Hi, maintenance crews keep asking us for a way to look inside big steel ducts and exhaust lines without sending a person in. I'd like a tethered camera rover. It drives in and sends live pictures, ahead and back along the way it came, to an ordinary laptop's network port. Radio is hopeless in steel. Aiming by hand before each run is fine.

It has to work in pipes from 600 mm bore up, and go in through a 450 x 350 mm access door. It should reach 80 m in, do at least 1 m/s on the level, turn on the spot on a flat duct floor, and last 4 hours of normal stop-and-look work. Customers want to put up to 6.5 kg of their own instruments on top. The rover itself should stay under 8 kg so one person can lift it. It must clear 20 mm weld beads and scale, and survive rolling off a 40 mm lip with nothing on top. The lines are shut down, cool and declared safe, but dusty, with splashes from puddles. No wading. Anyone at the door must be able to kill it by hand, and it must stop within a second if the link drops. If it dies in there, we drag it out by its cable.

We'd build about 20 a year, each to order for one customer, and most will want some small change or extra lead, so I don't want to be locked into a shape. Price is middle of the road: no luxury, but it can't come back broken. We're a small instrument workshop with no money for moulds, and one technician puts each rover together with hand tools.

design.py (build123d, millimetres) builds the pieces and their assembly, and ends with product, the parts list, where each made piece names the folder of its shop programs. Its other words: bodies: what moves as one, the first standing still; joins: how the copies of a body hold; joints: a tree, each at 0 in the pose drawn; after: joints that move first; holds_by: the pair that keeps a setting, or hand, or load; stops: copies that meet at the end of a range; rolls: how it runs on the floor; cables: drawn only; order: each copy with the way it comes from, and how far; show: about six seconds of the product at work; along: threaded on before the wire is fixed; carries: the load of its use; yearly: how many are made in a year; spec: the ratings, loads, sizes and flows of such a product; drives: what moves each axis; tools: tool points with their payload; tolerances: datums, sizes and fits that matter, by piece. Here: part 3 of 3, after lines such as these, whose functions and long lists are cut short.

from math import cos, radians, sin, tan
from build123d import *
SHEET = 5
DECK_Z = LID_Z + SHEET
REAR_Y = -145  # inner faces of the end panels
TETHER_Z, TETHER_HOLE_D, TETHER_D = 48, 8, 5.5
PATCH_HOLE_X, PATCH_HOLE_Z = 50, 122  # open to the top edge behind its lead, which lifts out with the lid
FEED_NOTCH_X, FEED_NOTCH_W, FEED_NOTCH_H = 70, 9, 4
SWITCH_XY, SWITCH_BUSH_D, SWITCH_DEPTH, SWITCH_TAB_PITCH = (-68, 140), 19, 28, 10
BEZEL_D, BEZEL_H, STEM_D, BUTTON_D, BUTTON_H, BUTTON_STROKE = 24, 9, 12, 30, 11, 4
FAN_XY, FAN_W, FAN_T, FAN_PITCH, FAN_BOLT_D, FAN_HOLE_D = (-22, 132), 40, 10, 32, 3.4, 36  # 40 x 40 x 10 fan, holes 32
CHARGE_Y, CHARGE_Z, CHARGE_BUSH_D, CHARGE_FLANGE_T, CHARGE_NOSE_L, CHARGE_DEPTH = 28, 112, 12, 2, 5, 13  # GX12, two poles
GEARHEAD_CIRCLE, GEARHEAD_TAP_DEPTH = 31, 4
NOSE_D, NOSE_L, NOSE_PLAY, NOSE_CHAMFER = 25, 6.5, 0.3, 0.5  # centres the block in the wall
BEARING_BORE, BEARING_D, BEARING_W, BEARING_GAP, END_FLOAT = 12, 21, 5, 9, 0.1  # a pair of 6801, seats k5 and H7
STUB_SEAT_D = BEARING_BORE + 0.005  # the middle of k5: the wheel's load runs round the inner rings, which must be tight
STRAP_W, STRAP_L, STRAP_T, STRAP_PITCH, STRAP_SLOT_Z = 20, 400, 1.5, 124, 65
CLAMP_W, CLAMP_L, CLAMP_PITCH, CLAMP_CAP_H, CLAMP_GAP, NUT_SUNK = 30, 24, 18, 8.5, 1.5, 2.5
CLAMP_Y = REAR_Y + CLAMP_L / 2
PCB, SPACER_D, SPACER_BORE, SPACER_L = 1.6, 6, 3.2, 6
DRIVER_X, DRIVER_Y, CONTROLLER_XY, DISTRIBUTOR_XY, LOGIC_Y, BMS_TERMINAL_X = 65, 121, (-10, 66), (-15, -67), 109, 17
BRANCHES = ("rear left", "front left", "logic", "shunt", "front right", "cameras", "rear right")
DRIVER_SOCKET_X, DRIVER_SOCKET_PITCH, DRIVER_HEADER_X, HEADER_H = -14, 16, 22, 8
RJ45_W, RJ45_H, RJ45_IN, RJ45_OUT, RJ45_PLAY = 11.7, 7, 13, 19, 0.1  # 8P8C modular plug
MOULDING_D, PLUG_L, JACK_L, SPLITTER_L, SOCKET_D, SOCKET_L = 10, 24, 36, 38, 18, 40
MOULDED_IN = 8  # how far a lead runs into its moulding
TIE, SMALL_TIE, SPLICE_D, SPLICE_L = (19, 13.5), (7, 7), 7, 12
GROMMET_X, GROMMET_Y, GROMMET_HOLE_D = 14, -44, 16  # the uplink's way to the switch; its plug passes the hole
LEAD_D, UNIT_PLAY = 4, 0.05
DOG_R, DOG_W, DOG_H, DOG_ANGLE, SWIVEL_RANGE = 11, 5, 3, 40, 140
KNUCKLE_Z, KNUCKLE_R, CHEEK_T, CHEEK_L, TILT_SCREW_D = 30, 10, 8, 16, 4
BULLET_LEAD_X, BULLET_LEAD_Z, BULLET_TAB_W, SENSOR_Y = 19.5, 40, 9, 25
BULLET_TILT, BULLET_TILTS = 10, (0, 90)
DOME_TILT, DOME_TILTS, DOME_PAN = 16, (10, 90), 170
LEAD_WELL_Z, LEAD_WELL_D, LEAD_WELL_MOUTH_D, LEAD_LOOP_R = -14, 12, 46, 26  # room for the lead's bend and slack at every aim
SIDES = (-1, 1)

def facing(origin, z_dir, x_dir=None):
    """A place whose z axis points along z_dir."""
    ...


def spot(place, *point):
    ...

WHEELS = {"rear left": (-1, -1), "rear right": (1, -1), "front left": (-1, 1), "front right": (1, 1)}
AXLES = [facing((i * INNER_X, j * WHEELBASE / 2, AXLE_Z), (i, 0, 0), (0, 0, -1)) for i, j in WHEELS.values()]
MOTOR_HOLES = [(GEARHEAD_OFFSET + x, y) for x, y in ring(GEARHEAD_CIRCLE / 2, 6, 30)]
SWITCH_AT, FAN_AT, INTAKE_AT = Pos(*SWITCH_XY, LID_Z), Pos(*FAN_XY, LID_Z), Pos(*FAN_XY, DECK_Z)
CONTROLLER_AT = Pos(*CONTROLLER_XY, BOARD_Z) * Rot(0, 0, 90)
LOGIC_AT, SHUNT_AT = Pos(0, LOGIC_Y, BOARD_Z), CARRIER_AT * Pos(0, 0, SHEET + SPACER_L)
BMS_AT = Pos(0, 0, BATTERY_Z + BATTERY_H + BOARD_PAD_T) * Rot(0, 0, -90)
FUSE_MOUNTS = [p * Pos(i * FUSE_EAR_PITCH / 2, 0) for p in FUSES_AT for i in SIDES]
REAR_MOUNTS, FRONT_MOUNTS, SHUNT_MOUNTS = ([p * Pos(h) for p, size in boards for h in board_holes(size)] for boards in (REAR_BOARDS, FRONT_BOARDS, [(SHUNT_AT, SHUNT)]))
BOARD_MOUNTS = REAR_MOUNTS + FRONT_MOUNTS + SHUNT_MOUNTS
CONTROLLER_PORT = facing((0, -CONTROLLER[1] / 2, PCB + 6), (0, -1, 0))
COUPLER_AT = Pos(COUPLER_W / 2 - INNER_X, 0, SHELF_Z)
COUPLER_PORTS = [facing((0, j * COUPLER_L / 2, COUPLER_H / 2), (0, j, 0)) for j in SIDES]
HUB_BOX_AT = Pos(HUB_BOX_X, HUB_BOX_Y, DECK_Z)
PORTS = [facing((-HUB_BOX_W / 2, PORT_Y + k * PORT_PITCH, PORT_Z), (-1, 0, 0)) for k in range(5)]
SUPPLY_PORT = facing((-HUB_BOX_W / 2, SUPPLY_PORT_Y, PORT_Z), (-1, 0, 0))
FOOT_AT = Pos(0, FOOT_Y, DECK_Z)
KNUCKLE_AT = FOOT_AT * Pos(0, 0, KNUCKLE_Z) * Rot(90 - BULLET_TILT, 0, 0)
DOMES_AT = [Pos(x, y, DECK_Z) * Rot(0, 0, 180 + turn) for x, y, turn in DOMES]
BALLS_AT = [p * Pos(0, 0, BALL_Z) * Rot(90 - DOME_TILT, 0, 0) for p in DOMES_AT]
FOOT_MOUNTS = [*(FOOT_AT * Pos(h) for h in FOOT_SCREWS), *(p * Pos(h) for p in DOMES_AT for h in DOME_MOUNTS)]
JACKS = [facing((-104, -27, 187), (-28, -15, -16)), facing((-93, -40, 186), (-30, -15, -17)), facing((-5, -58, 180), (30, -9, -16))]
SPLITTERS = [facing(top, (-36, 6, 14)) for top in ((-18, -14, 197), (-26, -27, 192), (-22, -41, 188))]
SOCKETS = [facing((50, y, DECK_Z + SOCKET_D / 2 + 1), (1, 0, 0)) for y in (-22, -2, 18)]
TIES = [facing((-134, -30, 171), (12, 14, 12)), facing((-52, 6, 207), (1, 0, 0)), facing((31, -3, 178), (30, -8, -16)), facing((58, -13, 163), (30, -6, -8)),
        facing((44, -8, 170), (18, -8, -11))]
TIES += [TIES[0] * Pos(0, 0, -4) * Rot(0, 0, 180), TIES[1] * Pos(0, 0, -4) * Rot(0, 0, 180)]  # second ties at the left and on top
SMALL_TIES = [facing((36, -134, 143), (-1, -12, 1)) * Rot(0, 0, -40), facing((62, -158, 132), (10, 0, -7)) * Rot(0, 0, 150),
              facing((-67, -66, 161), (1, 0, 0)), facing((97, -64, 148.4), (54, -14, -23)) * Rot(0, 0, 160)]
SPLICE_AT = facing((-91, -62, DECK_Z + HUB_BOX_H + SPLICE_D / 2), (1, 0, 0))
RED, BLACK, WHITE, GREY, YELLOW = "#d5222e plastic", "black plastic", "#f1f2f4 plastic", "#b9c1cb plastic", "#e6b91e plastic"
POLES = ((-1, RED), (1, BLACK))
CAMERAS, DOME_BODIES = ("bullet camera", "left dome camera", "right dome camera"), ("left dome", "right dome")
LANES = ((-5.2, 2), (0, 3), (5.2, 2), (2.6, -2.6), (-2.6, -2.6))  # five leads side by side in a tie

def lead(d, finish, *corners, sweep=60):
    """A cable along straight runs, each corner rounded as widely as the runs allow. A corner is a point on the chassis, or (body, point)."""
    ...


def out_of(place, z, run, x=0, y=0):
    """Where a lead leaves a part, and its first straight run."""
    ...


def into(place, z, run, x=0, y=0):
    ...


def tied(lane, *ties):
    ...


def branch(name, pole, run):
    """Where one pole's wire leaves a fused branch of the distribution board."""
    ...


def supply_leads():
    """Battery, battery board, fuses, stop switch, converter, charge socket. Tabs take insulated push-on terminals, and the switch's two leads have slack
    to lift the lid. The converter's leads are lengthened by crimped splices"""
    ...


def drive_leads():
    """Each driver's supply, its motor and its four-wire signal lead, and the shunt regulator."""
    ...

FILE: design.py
def logic_leads():
    """The 5 V converter, the controller, the fan and the network switch with slack to lift the lid, and the battery board's serial line."""
    leads, header_z = [], PCB + HEADER_H
    for i, colour in POLES:
        leads.append(lead(1.6, colour, *branch("logic", i, 12 + 1.5 * i), (-19 + i, -20, 121), (-19 + i, 70, 121), *into(LOGIC_AT, header_z, 20, -13 + i, -8), sweep=8))
        leads.append(lead(1.2, colour, *out_of(LOGIC_AT, header_z, 12, -8 + i, -8), (-8 + i, 66, 113), (-12 + i, 62 - i, 125), (-12 + i, 100, 125), spot(FAN_AT, 10 + i, -FAN_W / 2, -3), sweep=8))
        leads.append(lead(1.6, colour, *out_of(LOGIC_AT, header_z, 9, 8 + i, -8), *into(CONTROLLER_AT, header_z, 9, 22, -18 - i), sweep=8))
        leads.append(lead(1.6, BLACK, *out_of(LOGIC_AT, header_z, 9 - i, 13 + i, -8), (46, 96 + i, 112 - i), (56 + i, 82, 125 + i), (70 + i, 66, 124 + i), (82 + i, 40, 125 + i), (79 + i, -100, 125.5),
                          (FEED_NOTCH_X + 2 + i, -135, 126), (FEED_NOTCH_X + 2 + i, -158, 126),
                          (58, -157, 136 + i), (40, -147, 136 + i), (-23, -147, 138 + i), (-54, -141, 140 + i), (-100, -137, 145 + i), (-130, -131, 146 + i),
                          *into(HUB_BOX_AT * SUPPLY_PORT, PLUG_L, 6, 0, i), sweep=20))
    return leads + [lead(2, YELLOW, *out_of(CONTROLLER_AT, header_z, 20, -22, -14), *into(BMS_AT, header_z, 7, -BMS_TERMINAL_X, 24), sweep=10)]


def camera_leads():
    """The 12 V pair to the cameras, with slack to lift the lid, and each camera's own moulded lead with its two tails."""
    leads = []
    for i, colour in POLES:
        leads.append(lead(2, colour, *branch("cameras", i, 13 + i), (30 + i, -64, 123 + i), (48 + i, 10, 122 + 1.2 * i), (68 + i, -10, 124 + i), (66 + i, -100, 125),
                          (FEED_NOTCH_X - 2 + i, -135, 126), (FEED_NOTCH_X - 2 + i, -159 + i, 126),
                          (54 + i, -157 + i, 136), (45 + i, -138, 136), (42 + i, -88 + i, 137), (8, -84 + i, 149), (-28, -100 + 2 * i, 158),
                          *(spot(SMALL_TIES[2], i, -2, z) for z in (14, -6)), spot(SPLICE_AT, i, 0, SPLICE_L / 2), sweep=15))
    leads += [
        lead(2.6, BLACK, *out_of(SPLICE_AT, -SPLICE_L / 2, -14, 1.3), (-134, -61, 161), *into(JACKS[0], PLUG_L - MOULDED_IN, 22)),
        lead(2.6, BLACK, *out_of(SPLICE_AT, -SPLICE_L / 2, -9, -1.3), (-122, -77, 161), *into(JACKS[1], PLUG_L - MOULDED_IN, 30)),
        lead(2.6, BLACK, *out_of(SPLICE_AT, SPLICE_L / 2, 6, 0, 1), *(spot(SMALL_TIES[2], 0, 0.5, z) for z in (-6, 10)), (-30, -72, 158), (18, -88, 154),
             *into(JACKS[2], PLUG_L - MOULDED_IN, 22)),
    ]
    tail = [spot(KNUCKLE_AT, BULLET_LEAD_X, 0, z) for z in (BULLET_LEAD_Z, 26, 15)]
    leads.append(lead(LEAD_D, WHITE, *((CAMERAS[0], p) for p in tail), (21, -96, 160), (34, -96, 137), (64, -92, 138), (62, -58, 163),
                      *into(SPLITTERS[2], MOULDED_IN - SPLITTER_L, -28)))
    on_deck = ([(-16, -14, 136), (-10, -60, 136), (98, -58, 136), (96, -34, 154), (58, -31, 164)], [(-2, 36, 136), (-2, -68, 136), (85, -72, 138), (83, -52, 160)])
    slack = [(x * LEAD_LOOP_R, y * LEAD_LOOP_R, z) for x, y, z in ((0.2, 1, 14), (1, 0.4, 8), (0.8, -1, 4), (-1, -0.8, 3), (-1, 0.5, 3), (0, 1.2, 3))]
    for body, ball, dome, run, splitter in zip(CAMERAS[1:], BALLS_AT, DOMES_AT, on_deck, SPLITTERS):
        leads.append(lead(LEAD_D, WHITE, *((body, p) for p in out_of(ball, LEAD_WELL_Z, -12)), *(spot(dome, *p) for p in slack), spot(dome, 0, 61, 3), *run,
                          *into(splitter, MOULDED_IN - SPLITTER_L, -28), sweep=25))
    for splitter, jack, run, last in zip(SPLITTERS, (JACKS[0], JACKS[2], JACKS[1]), (14, 24, 14), (14, 13, 15)):
        leads.append(lead(3, WHITE, *out_of(splitter, 0, run, 1.6), *into(jack, MOULDED_IN - JACK_L, -MOULDED_IN - last)))
    for splitter, socket, turn in zip(SPLITTERS, SOCKETS[::-1], ((-32, 13, 192), (-40, -2, 192), (-36, -18, 180))):
        tail = spot(socket, 0, 0, -SOCKET_L - 17)
        leads.append(lead(3, WHITE, *out_of(splitter, 0, 16, -1.6), turn, tail + (0, 0, 26), tail, spot(socket, 0, 0, MOULDED_IN - SOCKET_L)))
    return leads

def network_leads():
    """Three cameras, the controller and the uplink, each to its port of the switch; the last two have slack to lift the lid, and unplug under it.
    The tether is an aramid-reinforced Cat5e cable: it is threaded, clamped and crimped in the open box, and ends at the coupler."""
    ports = [out_of(HUB_BOX_AT * port, RJ45_OUT, run) for port, run in zip(PORTS, (30, 26, 24, 22, 24))]
    arch = lambda lane: [*tied(lane, TIES[0]), spot(facing((-98, -3, 200), (12, 5, 6)), *LANES[lane], 0), *tied(lane, TIES[1])]
    slope = lambda lane: [spot(facing((-12, 5, 203), (3, 0, -1)), *LANES[lane], 0), *tied(lane, *TIES[2:4])]
    outside = [(22, -340, TETHER_D / 2), (19, -240, TETHER_D / 2), (19, -212, 17), (14, -190, 35), (1, -168, TETHER_Z)]
    return [
        lead(4.5, WHITE, *ports[0], (-151, -62, 164), *arch(0), (-26, -22, 205), (10, -46, 189), (58, -54, 165), SMALL_TIES[3].position, (112, -68, 142), (112, -32, 137), (42, -54, 141),
             *(spot(SMALL_TIES[0], 0, 0, z) for z in (-24, 0, 34)),
             (PATCH_HOLE_X, -168, PATCH_HOLE_Z), (PATCH_HOLE_X, -132, PATCH_HOLE_Z), (94, -104, 124), (94, -64, 125), (90, 8, 125), (62, 20, 108), (90, 36, 99),
             *into(CONTROLLER_AT * CONTROLLER_PORT, RJ45_OUT, 16)),
        lead(5, GREY, *ports[1], (-146, -56, 160), *arch(1), *slope(1), (119, -16, 173), *into(SOCKETS[1], RJ45_OUT, 50)),
        lead(5, GREY, *ports[2], (-144, -48, 160), *arch(4), *slope(4), (114, 8, 166), *into(SOCKETS[0], RJ45_OUT, 46)),
        lead(5, GREY, *ports[3], *arch(3), *slope(3), (116, -14, 160), *into(SOCKETS[2], RJ45_OUT, 44)),
        lead(TETHER_D, "#dde2ee plastic", *ports[4], *arch(2), *slope(2), (106, -10, 158), (108, -42, 137), (60, -44, 140), (GROMMET_X, GROMMET_Y, 170),
             (GROMMET_X, GROMMET_Y, 139), (GROMMET_X, GROMMET_Y, 127), (GROMMET_X, GROMMET_Y, 108), (-20, -33, 108), (-84, -33, 106), (-66, 20, 108), (-60, 62, 110),
             *into(COUPLER_AT * COUPLER_PORTS[1], RJ45_OUT, 26), sweep=40),
        lead(TETHER_D, "#dde2ee plastic", *out_of(COUPLER_AT * COUPLER_PORTS[0], RJ45_OUT, 20), (-96, -56, TETHER_Z), (0, -56, TETHER_Z),
             (0, CLAMP_Y + CLAMP_L / 2, TETHER_Z), *outside[::-1], sweep=40),
        lead(TETHER_D + 0.8, "#8fb4dc plastic", (0, REAR_Y - 2, TETHER_Z), *outside[:2:-1], (19, -212, 17), sweep=40),  # sleeve
    ]


def copies(piece, *numbers):
    """Names of copies; a range may stand for its numbers."""
    return [f"{piece}-{n}" for item in numbers for n in (item if isinstance(item, range) else [item])]


def share(piece, k, each=1):
    """The k-th unit's copies of a piece, counted from 0."""
    return copies(piece, range(k * each + 1, (k + 1) * each + 1))


def put(names, way, travel, **more):
    return {"put": [names] if isinstance(names, str) else names, "from": list(way), "travel": travel, **more}


def along(place, *direction):
    return spot(place, *direction) - place.position


def assembly_order():
    up, down, right, ahead, back, four = (0, 0, 1), (0, 0, -1), (1, 0, 0), (0, 1, 0), (0, -1, 0), range(1, 5)
    steps = [{"put": ["Floor-1"]}]
    for k in range(4):
        steps += [{"group": f"post {k + 1}", "steps": [{"put": share("Corner post", k)}, put(share("Post insert", k), up, 10),
                                                       put(share("Post insert", k + 4), down, 10)]}, put(f"@post {k + 1}", up, 20)]
    steps += [
        put(copies("Floor screw", four), down, 15), put(["Side panel-1", "Service panel-1"], up, 110), put(["Rear panel-1", "Front panel-1"], up, 110),
        put(copies("Bulkhead", 1, 2), up, 110), put(copies("Cleat", 1, 2), up, 110), put(copies("Cleat", 3, 4), up, 70),
        {"put": copies("Battery strap", 1, 2), "in_place": "threaded"},
        put("Battery pad-1", up, 100), put(copies("Side pad", 1, 2) + copies("End pad", 1, 2), up, 100), put("Vent baffle-1", up, 40), put("Tether coupler-1", up, 50),
        put("Charge socket-1", right, 20), {"put": ["Socket nut-1"], "path": [[-12, 0, 0], [0, 0, 30]]}, put("Socket cap-1", right, 10),
        put("Main converter-1", up, 100), put(copies("Converter screw", 1, 2), ahead, 20), put(copies("Converter washer", 1, 2), back, 12), put(copies("Converter nut", 1, 2), back, 12),
        put("Tether saddle-1", up, 100), put("Tether cap-1", up, 100), put(copies("Clamp nut", 1, 2), up, 80), put(copies("Clamp screw", 1, 2), down, 35),
    ]
    for k, axle in enumerate(AXLES):
        out = along(axle, 0, 0, 1)
        steps += [
            {"group": f"drive {k + 1}", "steps": [{"put": share("Gearmotor", k) + share("Output shaft", k)}, put(share("Bearing block", k), out, 25)]},
            {"put": [f"@drive {k + 1}"], "path": [list(-out * (NOSE_L + 0.5)), [0, 0, 100]]},
            put(share("Block screw", k, 2), out, 15), put(share("Motor screw", k, 4), out, 35),
            {"group": f"axle {k + 1}", "steps": [
                {"put": share("Stub axle", k)},
                *(put(share("Bearing outer ring", 2 * k + n) + share("Bearing inner ring", 2 * k + n), out * way, 40) for n, way in enumerate(SIDES))]},
            put(f"@axle {k + 1}", out, 25), put(share("Circlip", k), out, 35),
        ]
    rear, front, shunt = (MOUNTS_ON[plate] for plate in ("Shelf-1", "Front shelf-1", "Shunt carrier-1"))
    feet = range(1, len(FOOT_MOUNTS) + 1)
    steps += [
        {"group": "shunt", "steps": [
            {"put": ["Shunt carrier-1"]}, put(copies("Carrier insert", 1, 2), back, 10), put(copies("Shelf insert", *shunt), ahead, 10), put(copies("Spacer", *shunt), ahead, 10),
            put("Shunt regulator-1", ahead, 10), put(copies("Board screw", *shunt), ahead, 25)]},
        put("@shunt", up, 50), put(copies("Load washer", 1, 2), back, 10), put(copies("Carrier screw", 1, 2), back, 15),
        put(copies("Shelf pillar", four), up, 100), put(copies("Floor screw", range(5, 9)), down, 15),
        put("Battery-1", up, 100), *({"put": copies(end, 1, 2), "in_place": "wound"} for end in STRAP_ENDS),
        {"group": "distributor", "steps": [{"put": ["Distribution board-1"]}, put(["Inlet socket-1", *copies("Branch socket", range(1, len(BRANCHES) + 1))], up, 15)]},
        {"group": "rear shelf", "steps": [
            {"put": ["Shelf-1"]}, put(copies("Shelf insert", *rear) + copies("Fuse insert", four), up, 10),
            put(["Main fuse-1", "Charge fuse-1"], up, 20), put(copies("Fuse screw", four), up, 30),
            put(copies("Spacer", *rear), up, 20), put(copies("Motor driver", 1, 2), up, 20), put("@distributor", up, 40), put(copies("Board screw", *rear), up, 45)]},
        {"group": "front shelf", "steps": [
            {"put": ["Front shelf-1"]}, put(copies("Shelf insert", *front), up, 10), put(copies("Spacer", *front), up, 20),
            put([*copies("Motor driver", 3, 4), "Controller-1", "Logic supply-1"], up, 20), put(copies("Board screw", *front), up, 45)]},
        put("@rear shelf", up, 60), put("@front shelf", up, 60), put(copies("Shelf screw", four), up, 50), put(copies("Branch plug", range(1, len(BRANCHES) + 5)), up, 35),
        {"put": ["Main plug-1"], "path": [[-10, 0, 0], [0, 0, 45]]}, {"put": ["Network plug-9"], "path": [[16, 0, 0], [0, 0, 40]]},
        *({"put": [f"Network plug-{n}"], "path": [[0, 16 * j, 0], [3, 0, 0], [0, 0, 45]]} for n, j in zip((10, 11), SIDES)),
        put("Board pad-1", up, 30), put("Battery board-1", up, 30), {"put": ["Main plug-2"], "path": [[10, 0, 0], [0, 0, 30]]},
        {"group": "deck", "steps": [
            {"put": ["Lid-1"]}, put(copies("Foot insert", feet), up, 10), put("Grommet-1", up, 10),
            put(["Main switch-1", "Stop button-1"], up, 40), put("Switch nut-1", down, 35),
            {"group": "curb", "steps": [{"put": ["Intake curb-1"]}, put("Curb insert-1", up, 10)]}, put("@curb", up, 10),
            put(copies("Fan screw", four), up, 30), put("Fan-1", down, 20), put(copies("Fan nut", four), down, 10),
            put("Intake filter-1", up, 15), put("Intake hood-1", up, 20), put("Hood screw-1", up, 20),
            put(BULLET_PARTS, up, 30), put(copies("Dome base", 1, 2), up, 20), put(copies("Foot screw", feet), up, 90),
            *(put(share("Dome shroud", k) + ball_parts(k), up, 20) for k in range(2)), put("Network switch-1", up, 20)]},
        put("@deck", up, 35), put(copies("Lid screw", four), up, 15),
        put(copies("Network socket", 1, 2, 3), up, 20), put(copies("Network plug", 6, 7, 8), right, 16),
        put(copies("Network plug", range(1, 6)) + ["Switch plug-1"], (-1, 0, 0), 16),
        put(["Splice-1", *copies("Lead splitter", 1, 2, 3), *copies("Supply jack", 1, 2, 3)], up, 40),
        *(put(share("Supply plug", k), along(jack, 0, 0, 1), 12) for k, jack in enumerate(JACKS)),
        {"put": copies("Cable tie", range(1, len(TIES) + 1)) + copies("Small tie", four), "in_place": "tied"},
    ]
    for k, axle in enumerate(AXLES):
        out = along(axle, 0, 0, 1)
        steps += [
            put(share("Coupling", k), out, 20), put(f"Coupling screw-{2 * k + 1}", up, 10), put(f"Coupling screw-{2 * k + 2}", down, 10),
            {"group": f"wheel {k + 1}", "steps": [{"put": share("Rim", k)}, put(share("Tyre", k) + share("Tyre foam", k), -out, 65)]},
            put(f"@wheel {k + 1}", out, 45), put(share("Washer", k), out, 35), put(share("Wheel screw", k), out, 50),
        ]
    return steps


def parts(k, **each):
    """The k-th unit's copies of several pieces."""
    return [name for piece, count in each.items() for name in share(piece.replace("_", " "), k, count)]


def ball_parts(k):
    return parts(k, Dome_ball=1, Dome_face=1, Dome_window=1, Dome_lens=1)


def made(folder, material, finish, **more):
    return {"folder": folder, "material": material, "finish": finish, **more}


def unit(name, material, finish, grams, **more):
    return {"bought": name, "material": material, "finish": finish, "grams": grams, **more}


def thread(d, pitch, start, end, male=False):
    return {"male": male, "d": d, "pitch": pitch, "from": list(start), "to": list(end)}


PANEL_BLACK, CAMERA_WHITE, GLOSS_BLACK = "#26292f plastic", "#e6ecf2 plastic", "#38312d plastic"
# 10000 rpm and 11 mN m an ampere; through 50:1 at 70%, 1 N m at the rated 3 A, and 2.3 N m at the driver's limit of 6.5 A
MOTOR = "DC gear motor 12 V 200 rpm, 1 N m at 3 A rated, 545 can with thermal cut-out, 37 mm spur gearbox 50:1, 6 mm D shaft"
SWITCH = "latching mushroom stop switch 19 mm, push to break, 36 V DC 20 A IP65"
STRAP, STRAP_ENDS = f"back-to-back hook-and-loop strap {STRAP_W} x {STRAP_L}", ("Strap inner end", "Strap outer end")
TYRE = "off-road tyre 125 x 60 with foam insert"
BULLET = "network bullet camera 12 V 4 W IP67 with infrared lamps, friction swivel mount and moulded lead"
DOME = "network turret camera 12 V 4 W IP67 with infrared lamps, friction pan and tilt and moulded lead"
BULLET_HEAD = ["Bullet housing-1", "Bullet face-1", "Window-1", "Lens-1"]
BULLET_PARTS = ["Bullet foot-1", "Bullet post-1", "Bullet knuckle-1", "Tilt screw-1", *BULLET_HEAD]
WALLS = ("Side panel-1", "Service panel-1")
MOUNTS_ON = {plate: [BOARD_MOUNTS.index(p) + 1 for p in mounts] for plate, mounts in (("Shelf-1", REAR_MOUNTS), ("Front shelf-1", FRONT_MOUNTS), ("Shunt carrier-1", SHUNT_MOUNTS))}

product = {
    "name": "Tethered pipe inspection rover",
    "yearly": 20,
    "pieces": {
        "Floor": made("floor", "ABS", PANEL_BLACK),
        "Side panel": made("side_panel", "ABS", PANEL_BLACK),
        "Service panel": made("service_panel", "ABS", PANEL_BLACK),
        "Rear panel": made("rear_panel", "ABS", PANEL_BLACK),
        "Front panel": made("front_panel", "ABS", PANEL_BLACK),
        "Lid": made("lid", "ABS", PANEL_BLACK),
        "Shelf": made("shelf", "ABS", PANEL_BLACK),
        "Front shelf": made("front_shelf", "ABS", PANEL_BLACK),
        "Shunt carrier": made("shunt_carrier", "ABS", PANEL_BLACK),
        "Bulkhead": made("bulkhead", "ABS", PANEL_BLACK),
        "Corner post": made("corner_post", "ABS", PANEL_BLACK),
        "Cleat": made("cleat", "ABS", PANEL_BLACK),
        "Shelf pillar": made("shelf_pillar", "aluminium 6061-T6", "aluminium"),
        "Bearing block": made("bearing_block", "aluminium 6061-T6", "aluminium"),
        "Stub axle": made("stub_axle", "alloy steel 42CrMo4", "zinc steel"),
        "Coupling": made("coupling", "brass C360", "brass"),
        "Load washer": made("load_washer", "brass C360", "brass"),
        "Rim": made("rim", "PA12", "#16306e plastic"),
        "Tether saddle": made("tether_saddle", "PA12", CAMERA_WHITE),
        "Tether cap": made("tether_cap", "PA12", CAMERA_WHITE),
        "Intake curb": made("intake_curb", "PA12", PANEL_BLACK),
        "Intake hood": made("intake_hood", "PA12", PANEL_BLACK),
        "Vent baffle": made("vent_baffle", "PA12", PANEL_BLACK),
        "Battery pad": made("battery_pad", "foam", "dark grey foam"),
        "Side pad": made("side_pad", "foam", "dark grey foam"),
        "End pad": made("end_pad", "foam", "dark grey foam"),
        "Intake filter": made("intake_filter", "foam", "dark grey foam"),
        "Distribution board": made("distribution_board", "FR4", "green"),
        "Bullet foot": unit(BULLET, "PC", CAMERA_WHITE, 22),
        "Bullet post": unit(BULLET, "PC", CAMERA_WHITE, 8),
        "Bullet knuckle": unit(BULLET, "PC", CAMERA_WHITE, 10, threads=[thread(TILT_SCREW_D, 0.7, (0, 0, 0), (CHEEK_T, 0, 0))]),
        "Tilt screw": unit(BULLET, "stainless steel", "stainless steel", 2, threads=[thread(TILT_SCREW_D, 0.7, (0, 0, 0), (0, 0, -14), male=True)]),
        "Bullet housing": unit(BULLET, "PC", CAMERA_WHITE, 130),
        "Bullet face": unit(BULLET, "PC", GLOSS_BLACK, 16),
        "Window": unit(BULLET, "glass", "clear", 3),
        "Lens": unit(BULLET, "PC", GLOSS_BLACK, 7),
        "Dome base": unit(DOME, "PC", CAMERA_WHITE, 18),
        "Dome shroud": unit(DOME, "PC", CAMERA_WHITE, 28),
        "Dome ball": unit(DOME, "PC", CAMERA_WHITE, 105),
        "Dome face": unit(DOME, "PC", GLOSS_BLACK, 8),
        "Dome window": unit(DOME, "glass", "clear", 3),
        "Dome lens": unit(DOME, "PC", GLOSS_BLACK, 7),
        "Gearmotor": unit(MOTOR, "steel", "zinc steel", 280, threads=[thread(3, 0.5, (x, y, 0), (x, y, -GEARHEAD_TAP_DEPTH)) for x, y in MOTOR_HOLES]),
        "Output shaft": unit(MOTOR, "hardened stainless steel", "stainless steel", 6),
        "Bearing outer ring": {"bought": "BEARING 6801"},  # sealed on both sides
        "Bearing inner ring": {"bought": "BEARING 6801"},
        "Circlip": unit("internal spiral retaining ring 21 x 1, two turns, no lugs, for a DIN 472 groove", "stainless spring steel", "stainless steel", 1, flexible=True),
        "Tyre": unit(TYRE, "rubber", "#1c2026 rubber", 105),
        "Tyre foam": unit(TYRE, "foam", "dark grey foam", 15),
        "Battery": unit("lithium polymer battery pack 6S 22.2 V 10 Ah 25C", "lithium polymer cells", "#2a5db0 plastic", 1300),
        # Each strap is one length, drawn as its middle and the two ends that close over the battery
        "Battery strap": unit(STRAP, "webbing", "black fabric", 3, flexible=True),
        **{end: unit(STRAP, "webbing", "black fabric", 2.5, flexible=True) for end in STRAP_ENDS},
        "Battery board": unit("battery management and protection board 6S 50 A with thermistor and serial port", "FR4", "#1c6b3c plastic", 70),
        "Board pad": unit("self-adhesive hook-and-loop pad 50 x 90", "webbing", "black fabric", 4),
        "Main converter": unit("potted step-down converter 24 V to 12 V 30 A 360 W, 74 x 74 x 32", "aluminium", "#1b1d21 paint", 300),
        "Logic supply": unit("step-down converter module 12 V to 5 V 3 A", "FR4", "#1f4fa3 plastic", 15),
        "Shunt regulator": unit("shunt regulator module 13.2 V, 1.5 ohm, 15 W mean", "FR4", "#1c6b3c plastic", 8),
        "Motor driver": unit("brushed motor driver module 6 to 30 V 20 A with adjustable current limit and current-sense output", "FR4", "#5b2a86 plastic", 35),
        "Controller": unit("microcontroller development board with Ethernet 5 V 1.5 W", "FR4", "#e8e8e4 plastic", 75),
        "Main switch": unit(SWITCH, "stainless steel", "stainless steel", 26, threads=[thread(SWITCH_BUSH_D, 1, (0, 0, SHEET), (0, 0, -10), male=True)]),
        "Stop button": unit(SWITCH, "PC", RED, 6),
        "Switch nut": unit("panel nut M19 x 1", "brass", "nickel", 3, threads=[thread(SWITCH_BUSH_D, 1, (0, 0, 0), (0, 0, 3))]),
        "Main fuse": unit("blade fuse 20 A in holder", "PA6", BLACK, 15),
        "Charge fuse": unit("blade fuse 3 A in holder", "PA6", BLACK, 15),
        "Charge socket": unit("GX12 panel socket, two poles, 125 V 5 A", "brass", "nickel", 6,
                              threads=[thread(CHARGE_BUSH_D, 1, (0, 0, 0), (0, 0, 3 - CHARGE_DEPTH), male=True)]),
        "Socket nut": unit("panel nut M12 x 1", "brass", "nickel", 1, threads=[thread(CHARGE_BUSH_D, 1, (0, 0, 0), (0, 0, 3))]),
        "Socket cap": unit("rubber cap for GX12", "rubber", "black rubber", 1),
        "Fan": unit("fan 40 x 40 x 10, 12 V 1.5 W, 13 m3/h", "PBT-GF30", BLACK, 15),
        "Inlet socket": unit("XT60 board socket 30 A", "PA6", YELLOW, 5),
        "Branch socket": unit("XT30 board socket 15 A", "PA6", YELLOW, 1),
        "Main plug": unit("XT60 plug 30 A", "PA6", YELLOW, 4),
        "Branch plug": unit("XT30 plug 15 A", "PA6", YELLOW, 1),
        "Tether coupler": unit("RJ45 inline coupler", "ABS", GREY, 8),
        "Network switch": unit("five-port Ethernet switch 100 Mbit/s 5 V 3 W", "ABS", "#1e222a plastic", 110),
        "Network plug": unit("RJ45 plug with boot", "PC", GREY, 3),
        # Sockets, jacks, splitters and supply plugs are moulded on their leads and hang by them in the tied bundle
        "Network socket": unit("RJ45 cable socket", "PVC", WHITE, 8),
        "Supply plug": unit("barrel plug 5.5 x 2.1", "PVC", BLACK, 4),
        "Switch plug": unit("barrel plug 3.5 x 1.35", "PVC", BLACK, 3),
        "Supply jack": unit("barrel cable socket 5.5 x 2.1", "PVC", WHITE, 4),
        "Lead splitter": unit("moulded Y splitter of a camera lead", "PVC", WHITE, 4),
        "Splice": unit("insulated cable splice", "PVC", RED, 1),
        "Cable tie": unit("cable tie 3 x 100", "PA6", WHITE, 0.4, flexible=True),
        "Small tie": unit("cable tie 3 x 60", "PA6", WHITE, 0.2, flexible=True),
        "Grommet": unit("split grommet 5.5 for a 16 mm hole", "rubber", "black rubber", 2),
        "Spacer": unit("nylon spacer 6 x 3.2 x 6", "PA6", WHITE, 0.15),
        "Carrier screw": unit("slotted pan head screw ISO 1580 M4x12, brass", "brass", "brass", 2, threads=[thread(4, 0.7, (0, 0, 0), (0, 0, -12), male=True)]),
        # Machine screws without a lock nut carry a nylon locking patch, since liquid locker cracks ABS
        **{piece: {"bought": standard} for standard, pieces in {
            "ISO7045 M3x5": ["Coupling screw"],
            "ISO7045 M3x8": ["Fuse screw"],
            "ISO7045 M3x10": ["Lid screw", "Floor screw", "Shelf screw", "Block screw"],
            "ISO7045 M3x12": ["Board screw"],
            "ISO7045 M3x16": ["Hood screw"],
            "ISO7045 M3x25": ["Fan screw"],
            "ISO7045 M3x30": ["Clamp screw", "Motor screw"],
            "ISO7045 M4x8": ["Foot screw"],
            "ISO7045 M4x16": ["Wheel screw"],
            "ISO7045 M5x16": ["Converter screw"],
            "ISO10511 M3": ["Clamp nut", "Fan nut"],
            "ISO7040 M5": ["Converter nut"],
            "ISO7089 M4": ["Washer"],
            "ISO7089 M5": ["Converter washer"],
            "INSERT M3x5": ["Post insert", "Shelf insert", "Fuse insert", "Curb insert"],
            "INSERT M4x5": ["Foot insert", "Carrier insert"],
        }.items() for piece in pieces},
    },
    "bodies": {
        "chassis": ["Floor-1"],
        **{f"{name} wheel": parts(k, Output_shaft=1, Stub_axle=1, Bearing_inner_ring=2, Coupling=1, Coupling_screw=2, Rim=1, Tyre=1, Tyre_foam=1,
                                  Washer=1, Wheel_screw=1) for k, name in enumerate(WHEELS)},
        "stop button": ["Stop button-1"],
        "bullet post": ["Bullet post-1"],
        "bullet knuckle": ["Bullet knuckle-1", "Tilt screw-1"],
        CAMERAS[0]: BULLET_HEAD,
        **{name: share("Dome shroud", k) for k, name in enumerate(DOME_BODIES)},
        **{name: ball_parts(k) for k, name in enumerate(CAMERAS[1:])},
    },
    "joins": [
        *([part, "Floor-1", "glue"] for part in (*WALLS, "Rear panel-1", "Front panel-1", *copies("Bulkhead", 1, 2), *copies("Cleat", 1, 2), "Battery pad-1")),
        *([f"Corner post-{k + 1}", panel, "glue"] for k in range(4) for panel in (WALLS[k % 2], "Rear panel-1" if k < 2 else "Front panel-1")),
        *([across, side, "glue"] for across in ("Rear panel-1", "Front panel-1", *copies("Bulkhead", 1, 2)) for side in WALLS),
        *([f"Cleat-{k + 1}", part, "glue"] for k in range(4) for part in (WALLS[k % 2], *copies("Bulkhead", 1, 2), f"End pad-{k % 2 + 1}")),
        *([f"Side pad-{n}", f"Bulkhead-{n}", "glue"] for n in (1, 2)), ["Vent baffle-1", "Service panel-1", "glue"],
        # Knurled inserts, melted in with a hot tip
        *([f"Post insert-{k + 1}", f"Corner post-{k % 4 + 1}", "press"] for k in range(8)),
        *([insert, plate, "press"] for plate, numbers in MOUNTS_ON.items() for insert in copies("Shelf insert", *numbers)),
        *([insert, plate, "press"] for piece, count, plate in (("Fuse insert", len(FUSE_MOUNTS), "Shelf-1"), ("Foot insert", len(FOOT_MOUNTS), "Lid-1"),
                                                               ("Carrier insert", 2, "Shunt carrier-1"), ("Curb insert", 1, "Intake curb-1")) for insert in share(piece, 0, count)),
        # The inner rings are tight on their k5 seats; the outer rings slide in, and stand between the block's shoulder and the circlip
        *([f"Bearing inner ring-{k + 1}", f"Stub axle-{k // 2 + 1}", "press"] for k in range(8)),
        *([f"Circlip-{n}", f"Bearing block-{n}", "snap"] for n in range(1, 5)),
        *([f"Tyre-{n}", f"Rim-{n}", "glue"] for n in range(1, 5)),
        *([strap, "Battery-1", "tie"] for strap in copies(STRAP_ENDS[0], 1, 2)),
        # The pad's halves are stuck on and part at their hooks; the network switch and the coupler stand on double-sided tape
        ["Board pad-1", "Battery-1", "glue"], ["Battery board-1", "Board pad-1", "glue"], ["Network switch-1", "Lid-1", "glue"], ["Tether coupler-1", "Side panel-1", "glue"],
        *([socket, "Distribution board-1", "solder"] for socket in ("Inlet socket-1", *copies("Branch socket", range(1, len(BRANCHES) + 1)))),
        # Plugs are gripped by their sprung contacts and pull out by hand
        *([f"Branch plug-{k + 1}", socket, "press"] for k, socket in enumerate(copies("Branch socket", range(1, len(BRANCHES) + 1)) + copies("Motor driver", range(1, 5)))),
        ["Main plug-1", "Inlet socket-1", "press"], ["Main plug-2", "Battery board-1", "press"], ["Switch plug-1", "Network switch-1", "press"],
        *([f"Supply plug-{n}", f"Supply jack-{n}", "press"] for n in (1, 2, 3)), ["Socket cap-1", "Charge socket-1", "press"],
        *([f"Network plug-{k + 1}", port, "snap"]
          for k, port in enumerate(["Network switch-1"] * 5 + copies("Network socket", 1, 2, 3) + ["Controller-1"] + ["Tether coupler-1"] * 2)),
        ["Grommet-1", "Lid-1", "snap"],
    ],
    "tolerances": {"Stub axle": {"features": [{"at": [STUB_SEAT_D / 2, 0, z + BEARING_W / 2], "size": "js5"} for z in (0, BEARING_W + BEARING_GAP)]}},
    "joints": [
        *({"name": name, "type": "hinge", "on": "chassis", "moves": f"{name} wheel", "at": list(axle.position), "axis": [-1, 0, 0]} for name, axle in zip(WHEELS, AXLES)),
        {"name": "stop", "type": "slide", "on": "chassis", "moves": "stop button", "at": list(SWITCH_AT.position), "axis": [0, 0, -1],
         "range": [0, BUTTON_STROKE], "holds_by": ["Stop button-1", "Main switch-1"]},
        # The cameras are aimed by hand from outside before a run, against the friction of their own mounts; their stops keep the leads from winding up
        {"name": "bullet pan", "type": "hinge", "on": "chassis", "moves": "bullet post", "at": list(FOOT_AT.position), "axis": [0, 0, 1],
         "range": [-SWIVEL_RANGE, SWIVEL_RANGE], "after": {"bullet tilt": BULLET_TILTS[1] - BULLET_TILT}, "holds_by": ["Bullet post-1", "Bullet foot-1"]},
        # The tilt screw clamps the knuckle to the post, and is slackened to aim
        {"name": "bullet tilt", "type": "hinge", "on": "bullet post", "moves": "bullet knuckle", "at": list(KNUCKLE_AT.position), "axis": [-1, 0, 0],
         "range": [t - BULLET_TILT for t in BULLET_TILTS], "holds_by": ["Bullet knuckle-1", "Bullet post-1"]},
        {"name": "bullet roll", "type": "hinge", "on": "bullet knuckle", "moves": CAMERAS[0], "at": list(KNUCKLE_AT.position), "axis": list(along(KNUCKLE_AT, 0, 0, 1)),
         "range": [-SWIVEL_RANGE, SWIVEL_RANGE], "holds_by": ["Bullet housing-1", "Bullet knuckle-1"]},
        *({"name": f"{name} pan", "type": "hinge", "on": "chassis", "moves": name, "at": list(dome.position), "axis": [0, 0, 1],
           "range": [-DOME_PAN, DOME_PAN], "holds_by": [f"Dome shroud-{k + 1}", f"Dome base-{k + 1}"]} for k, (name, dome) in enumerate(zip(DOME_BODIES, DOMES_AT))),
        # The ball also rolls about its snout under the same friction, as far as its lead lets it
        *({"name": f"{name} tilt", "type": "hinge", "on": name, "moves": CAMERAS[k + 1], "at": list(ball.position), "axis": list(along(ball, -1, 0, 0)),
           "range": [t - DOME_TILT for t in DOME_TILTS], "holds_by": [f"Dome ball-{k + 1}", f"Dome shroud-{k + 1}"]}
          for k, (name, ball) in enumerate(zip(DOME_BODIES, BALLS_AT))),
    ],
    "stops": [
        *({"joint": "stop", "at": end, "between": ["Stop button-1", "Main switch-1"]} for end in (0, BUTTON_STROKE)),
        *({"joint": "bullet pan", "at": i * SWIVEL_RANGE, "between": ["Bullet post-1", "Bullet foot-1"]} for i in SIDES),
        *({"joint": "bullet tilt", "at": t - BULLET_TILT, "between": ["Bullet knuckle-1", "Bullet post-1"]} for t in BULLET_TILTS),
        *({"joint": "bullet roll", "at": i * SWIVEL_RANGE, "between": ["Bullet housing-1", "Bullet knuckle-1"]} for i in SIDES),
        *({"joint": f"{name} pan", "at": i * DOME_PAN, "between": [f"Dome shroud-{k + 1}", f"Dome base-{k + 1}"]} for k, name in enumerate(DOME_BODIES) for i in SIDES),
        *({"joint": f"{name} tilt", "at": t - DOME_TILT, "between": [f"Dome ball-{k + 1}", f"Dome shroud-{k + 1}"]}
          for k, name in enumerate(DOME_BODIES) for t in DOME_TILTS),
    ],
    # 200 rpm is the speed with no load; it falls to 167 at rated torque
    # With full payload a skid turn asks 0.9 N m, and a tyre slips at 1.6 N m, before its motor stalls.
    "drives": [{"joint": name, "by": share("Gearmotor", k) + share("Output shaft", k), "rated": 1, "peak": 2.3, "speed": 1200, "brake": False}
               for k, name in enumerate(WHEELS)],
    "rolls": {"along": [0, 1, 0], "wheels": [[name, f"Tyre-{k + 1}"] for k, name in enumerate(WHEELS)]},
    "tools": [{"on": "Lid-1", "at": [0, 0, DECK_Z], "payload_kg": 6.5}],
    "carries": [{"on": ["Lid-1"], "newtons": 65}],
    # 22.2 V, 16 A with all four motors at their limit: battery > battery board (50 A) > main fuse (20 A) > stop switch on the deck, which cuts every drive > main converter.
    #   Charging at 2 A: capped charge socket > charge fuse (3 A) > battery board, whose thermistor lies on the pack.
    # 12 V, 30 A (28 at most are drawn): main converter > distribution board >
    #   for each gearmotor (3 A rated, 16 A at stall on a bare supply) a 5 A fuse and a 20 A driver, whose limit is set to 6.5 A;
    #   a 10 A fuse and the shunt regulator, which takes up to 8.8 A of braking current and holds the bus under 13.2 V;
    #   a 3 A fuse and the red and black pair for the three cameras (1 A); a 3 A fuse for the logic supply and the fan.
    # 5 V, 3 A: logic supply > controller (0.3 A) and network switch (0.6 A).
    # Signals: controller <> drivers (pulse width, direction, current sense, ground); battery board > controller (serial);
    #   cameras, controller and tether > network switch. There are no brakes or encoders; a lost link shorts the motors after 0.5 s.
    #   The controller stops a motor that draws over 5 A for 2 s; behind that stands the motor's own thermal cut-out.
    # The tether runs on to the operator's laptop and gamepad, a station of its own.
    "cables": supply_leads() + drive_leads() + logic_leads() + camera_leads() + network_leads(),
    "order": assembly_order(),
    "show": [
        {"move": {"roll": 400}, "seconds": 2},
        {"move": {"bullet tilt": 60, "left dome tilt": 45, "right dome tilt": 45}, "seconds": 1},
        {"move": {"bullet pan": 45, "bullet roll": 45, "left dome pan": 30, "right dome pan": -30}, "seconds": 0.7},
        {"move": {"bullet pan": 0, "bullet roll": 0, "left dome pan": 0, "right dome pan": 0}, "seconds": 0.7},
        {"move": {"bullet tilt": 0, "left dome tilt": 0, "right dome tilt": 0}, "seconds": 1},
        {"move": {"roll": 0}, "seconds": 2},
    ],
    "spec": {"grams": 6000, "size": [382, None, 215], "volts": 22.2, "run_hours": 4},
}
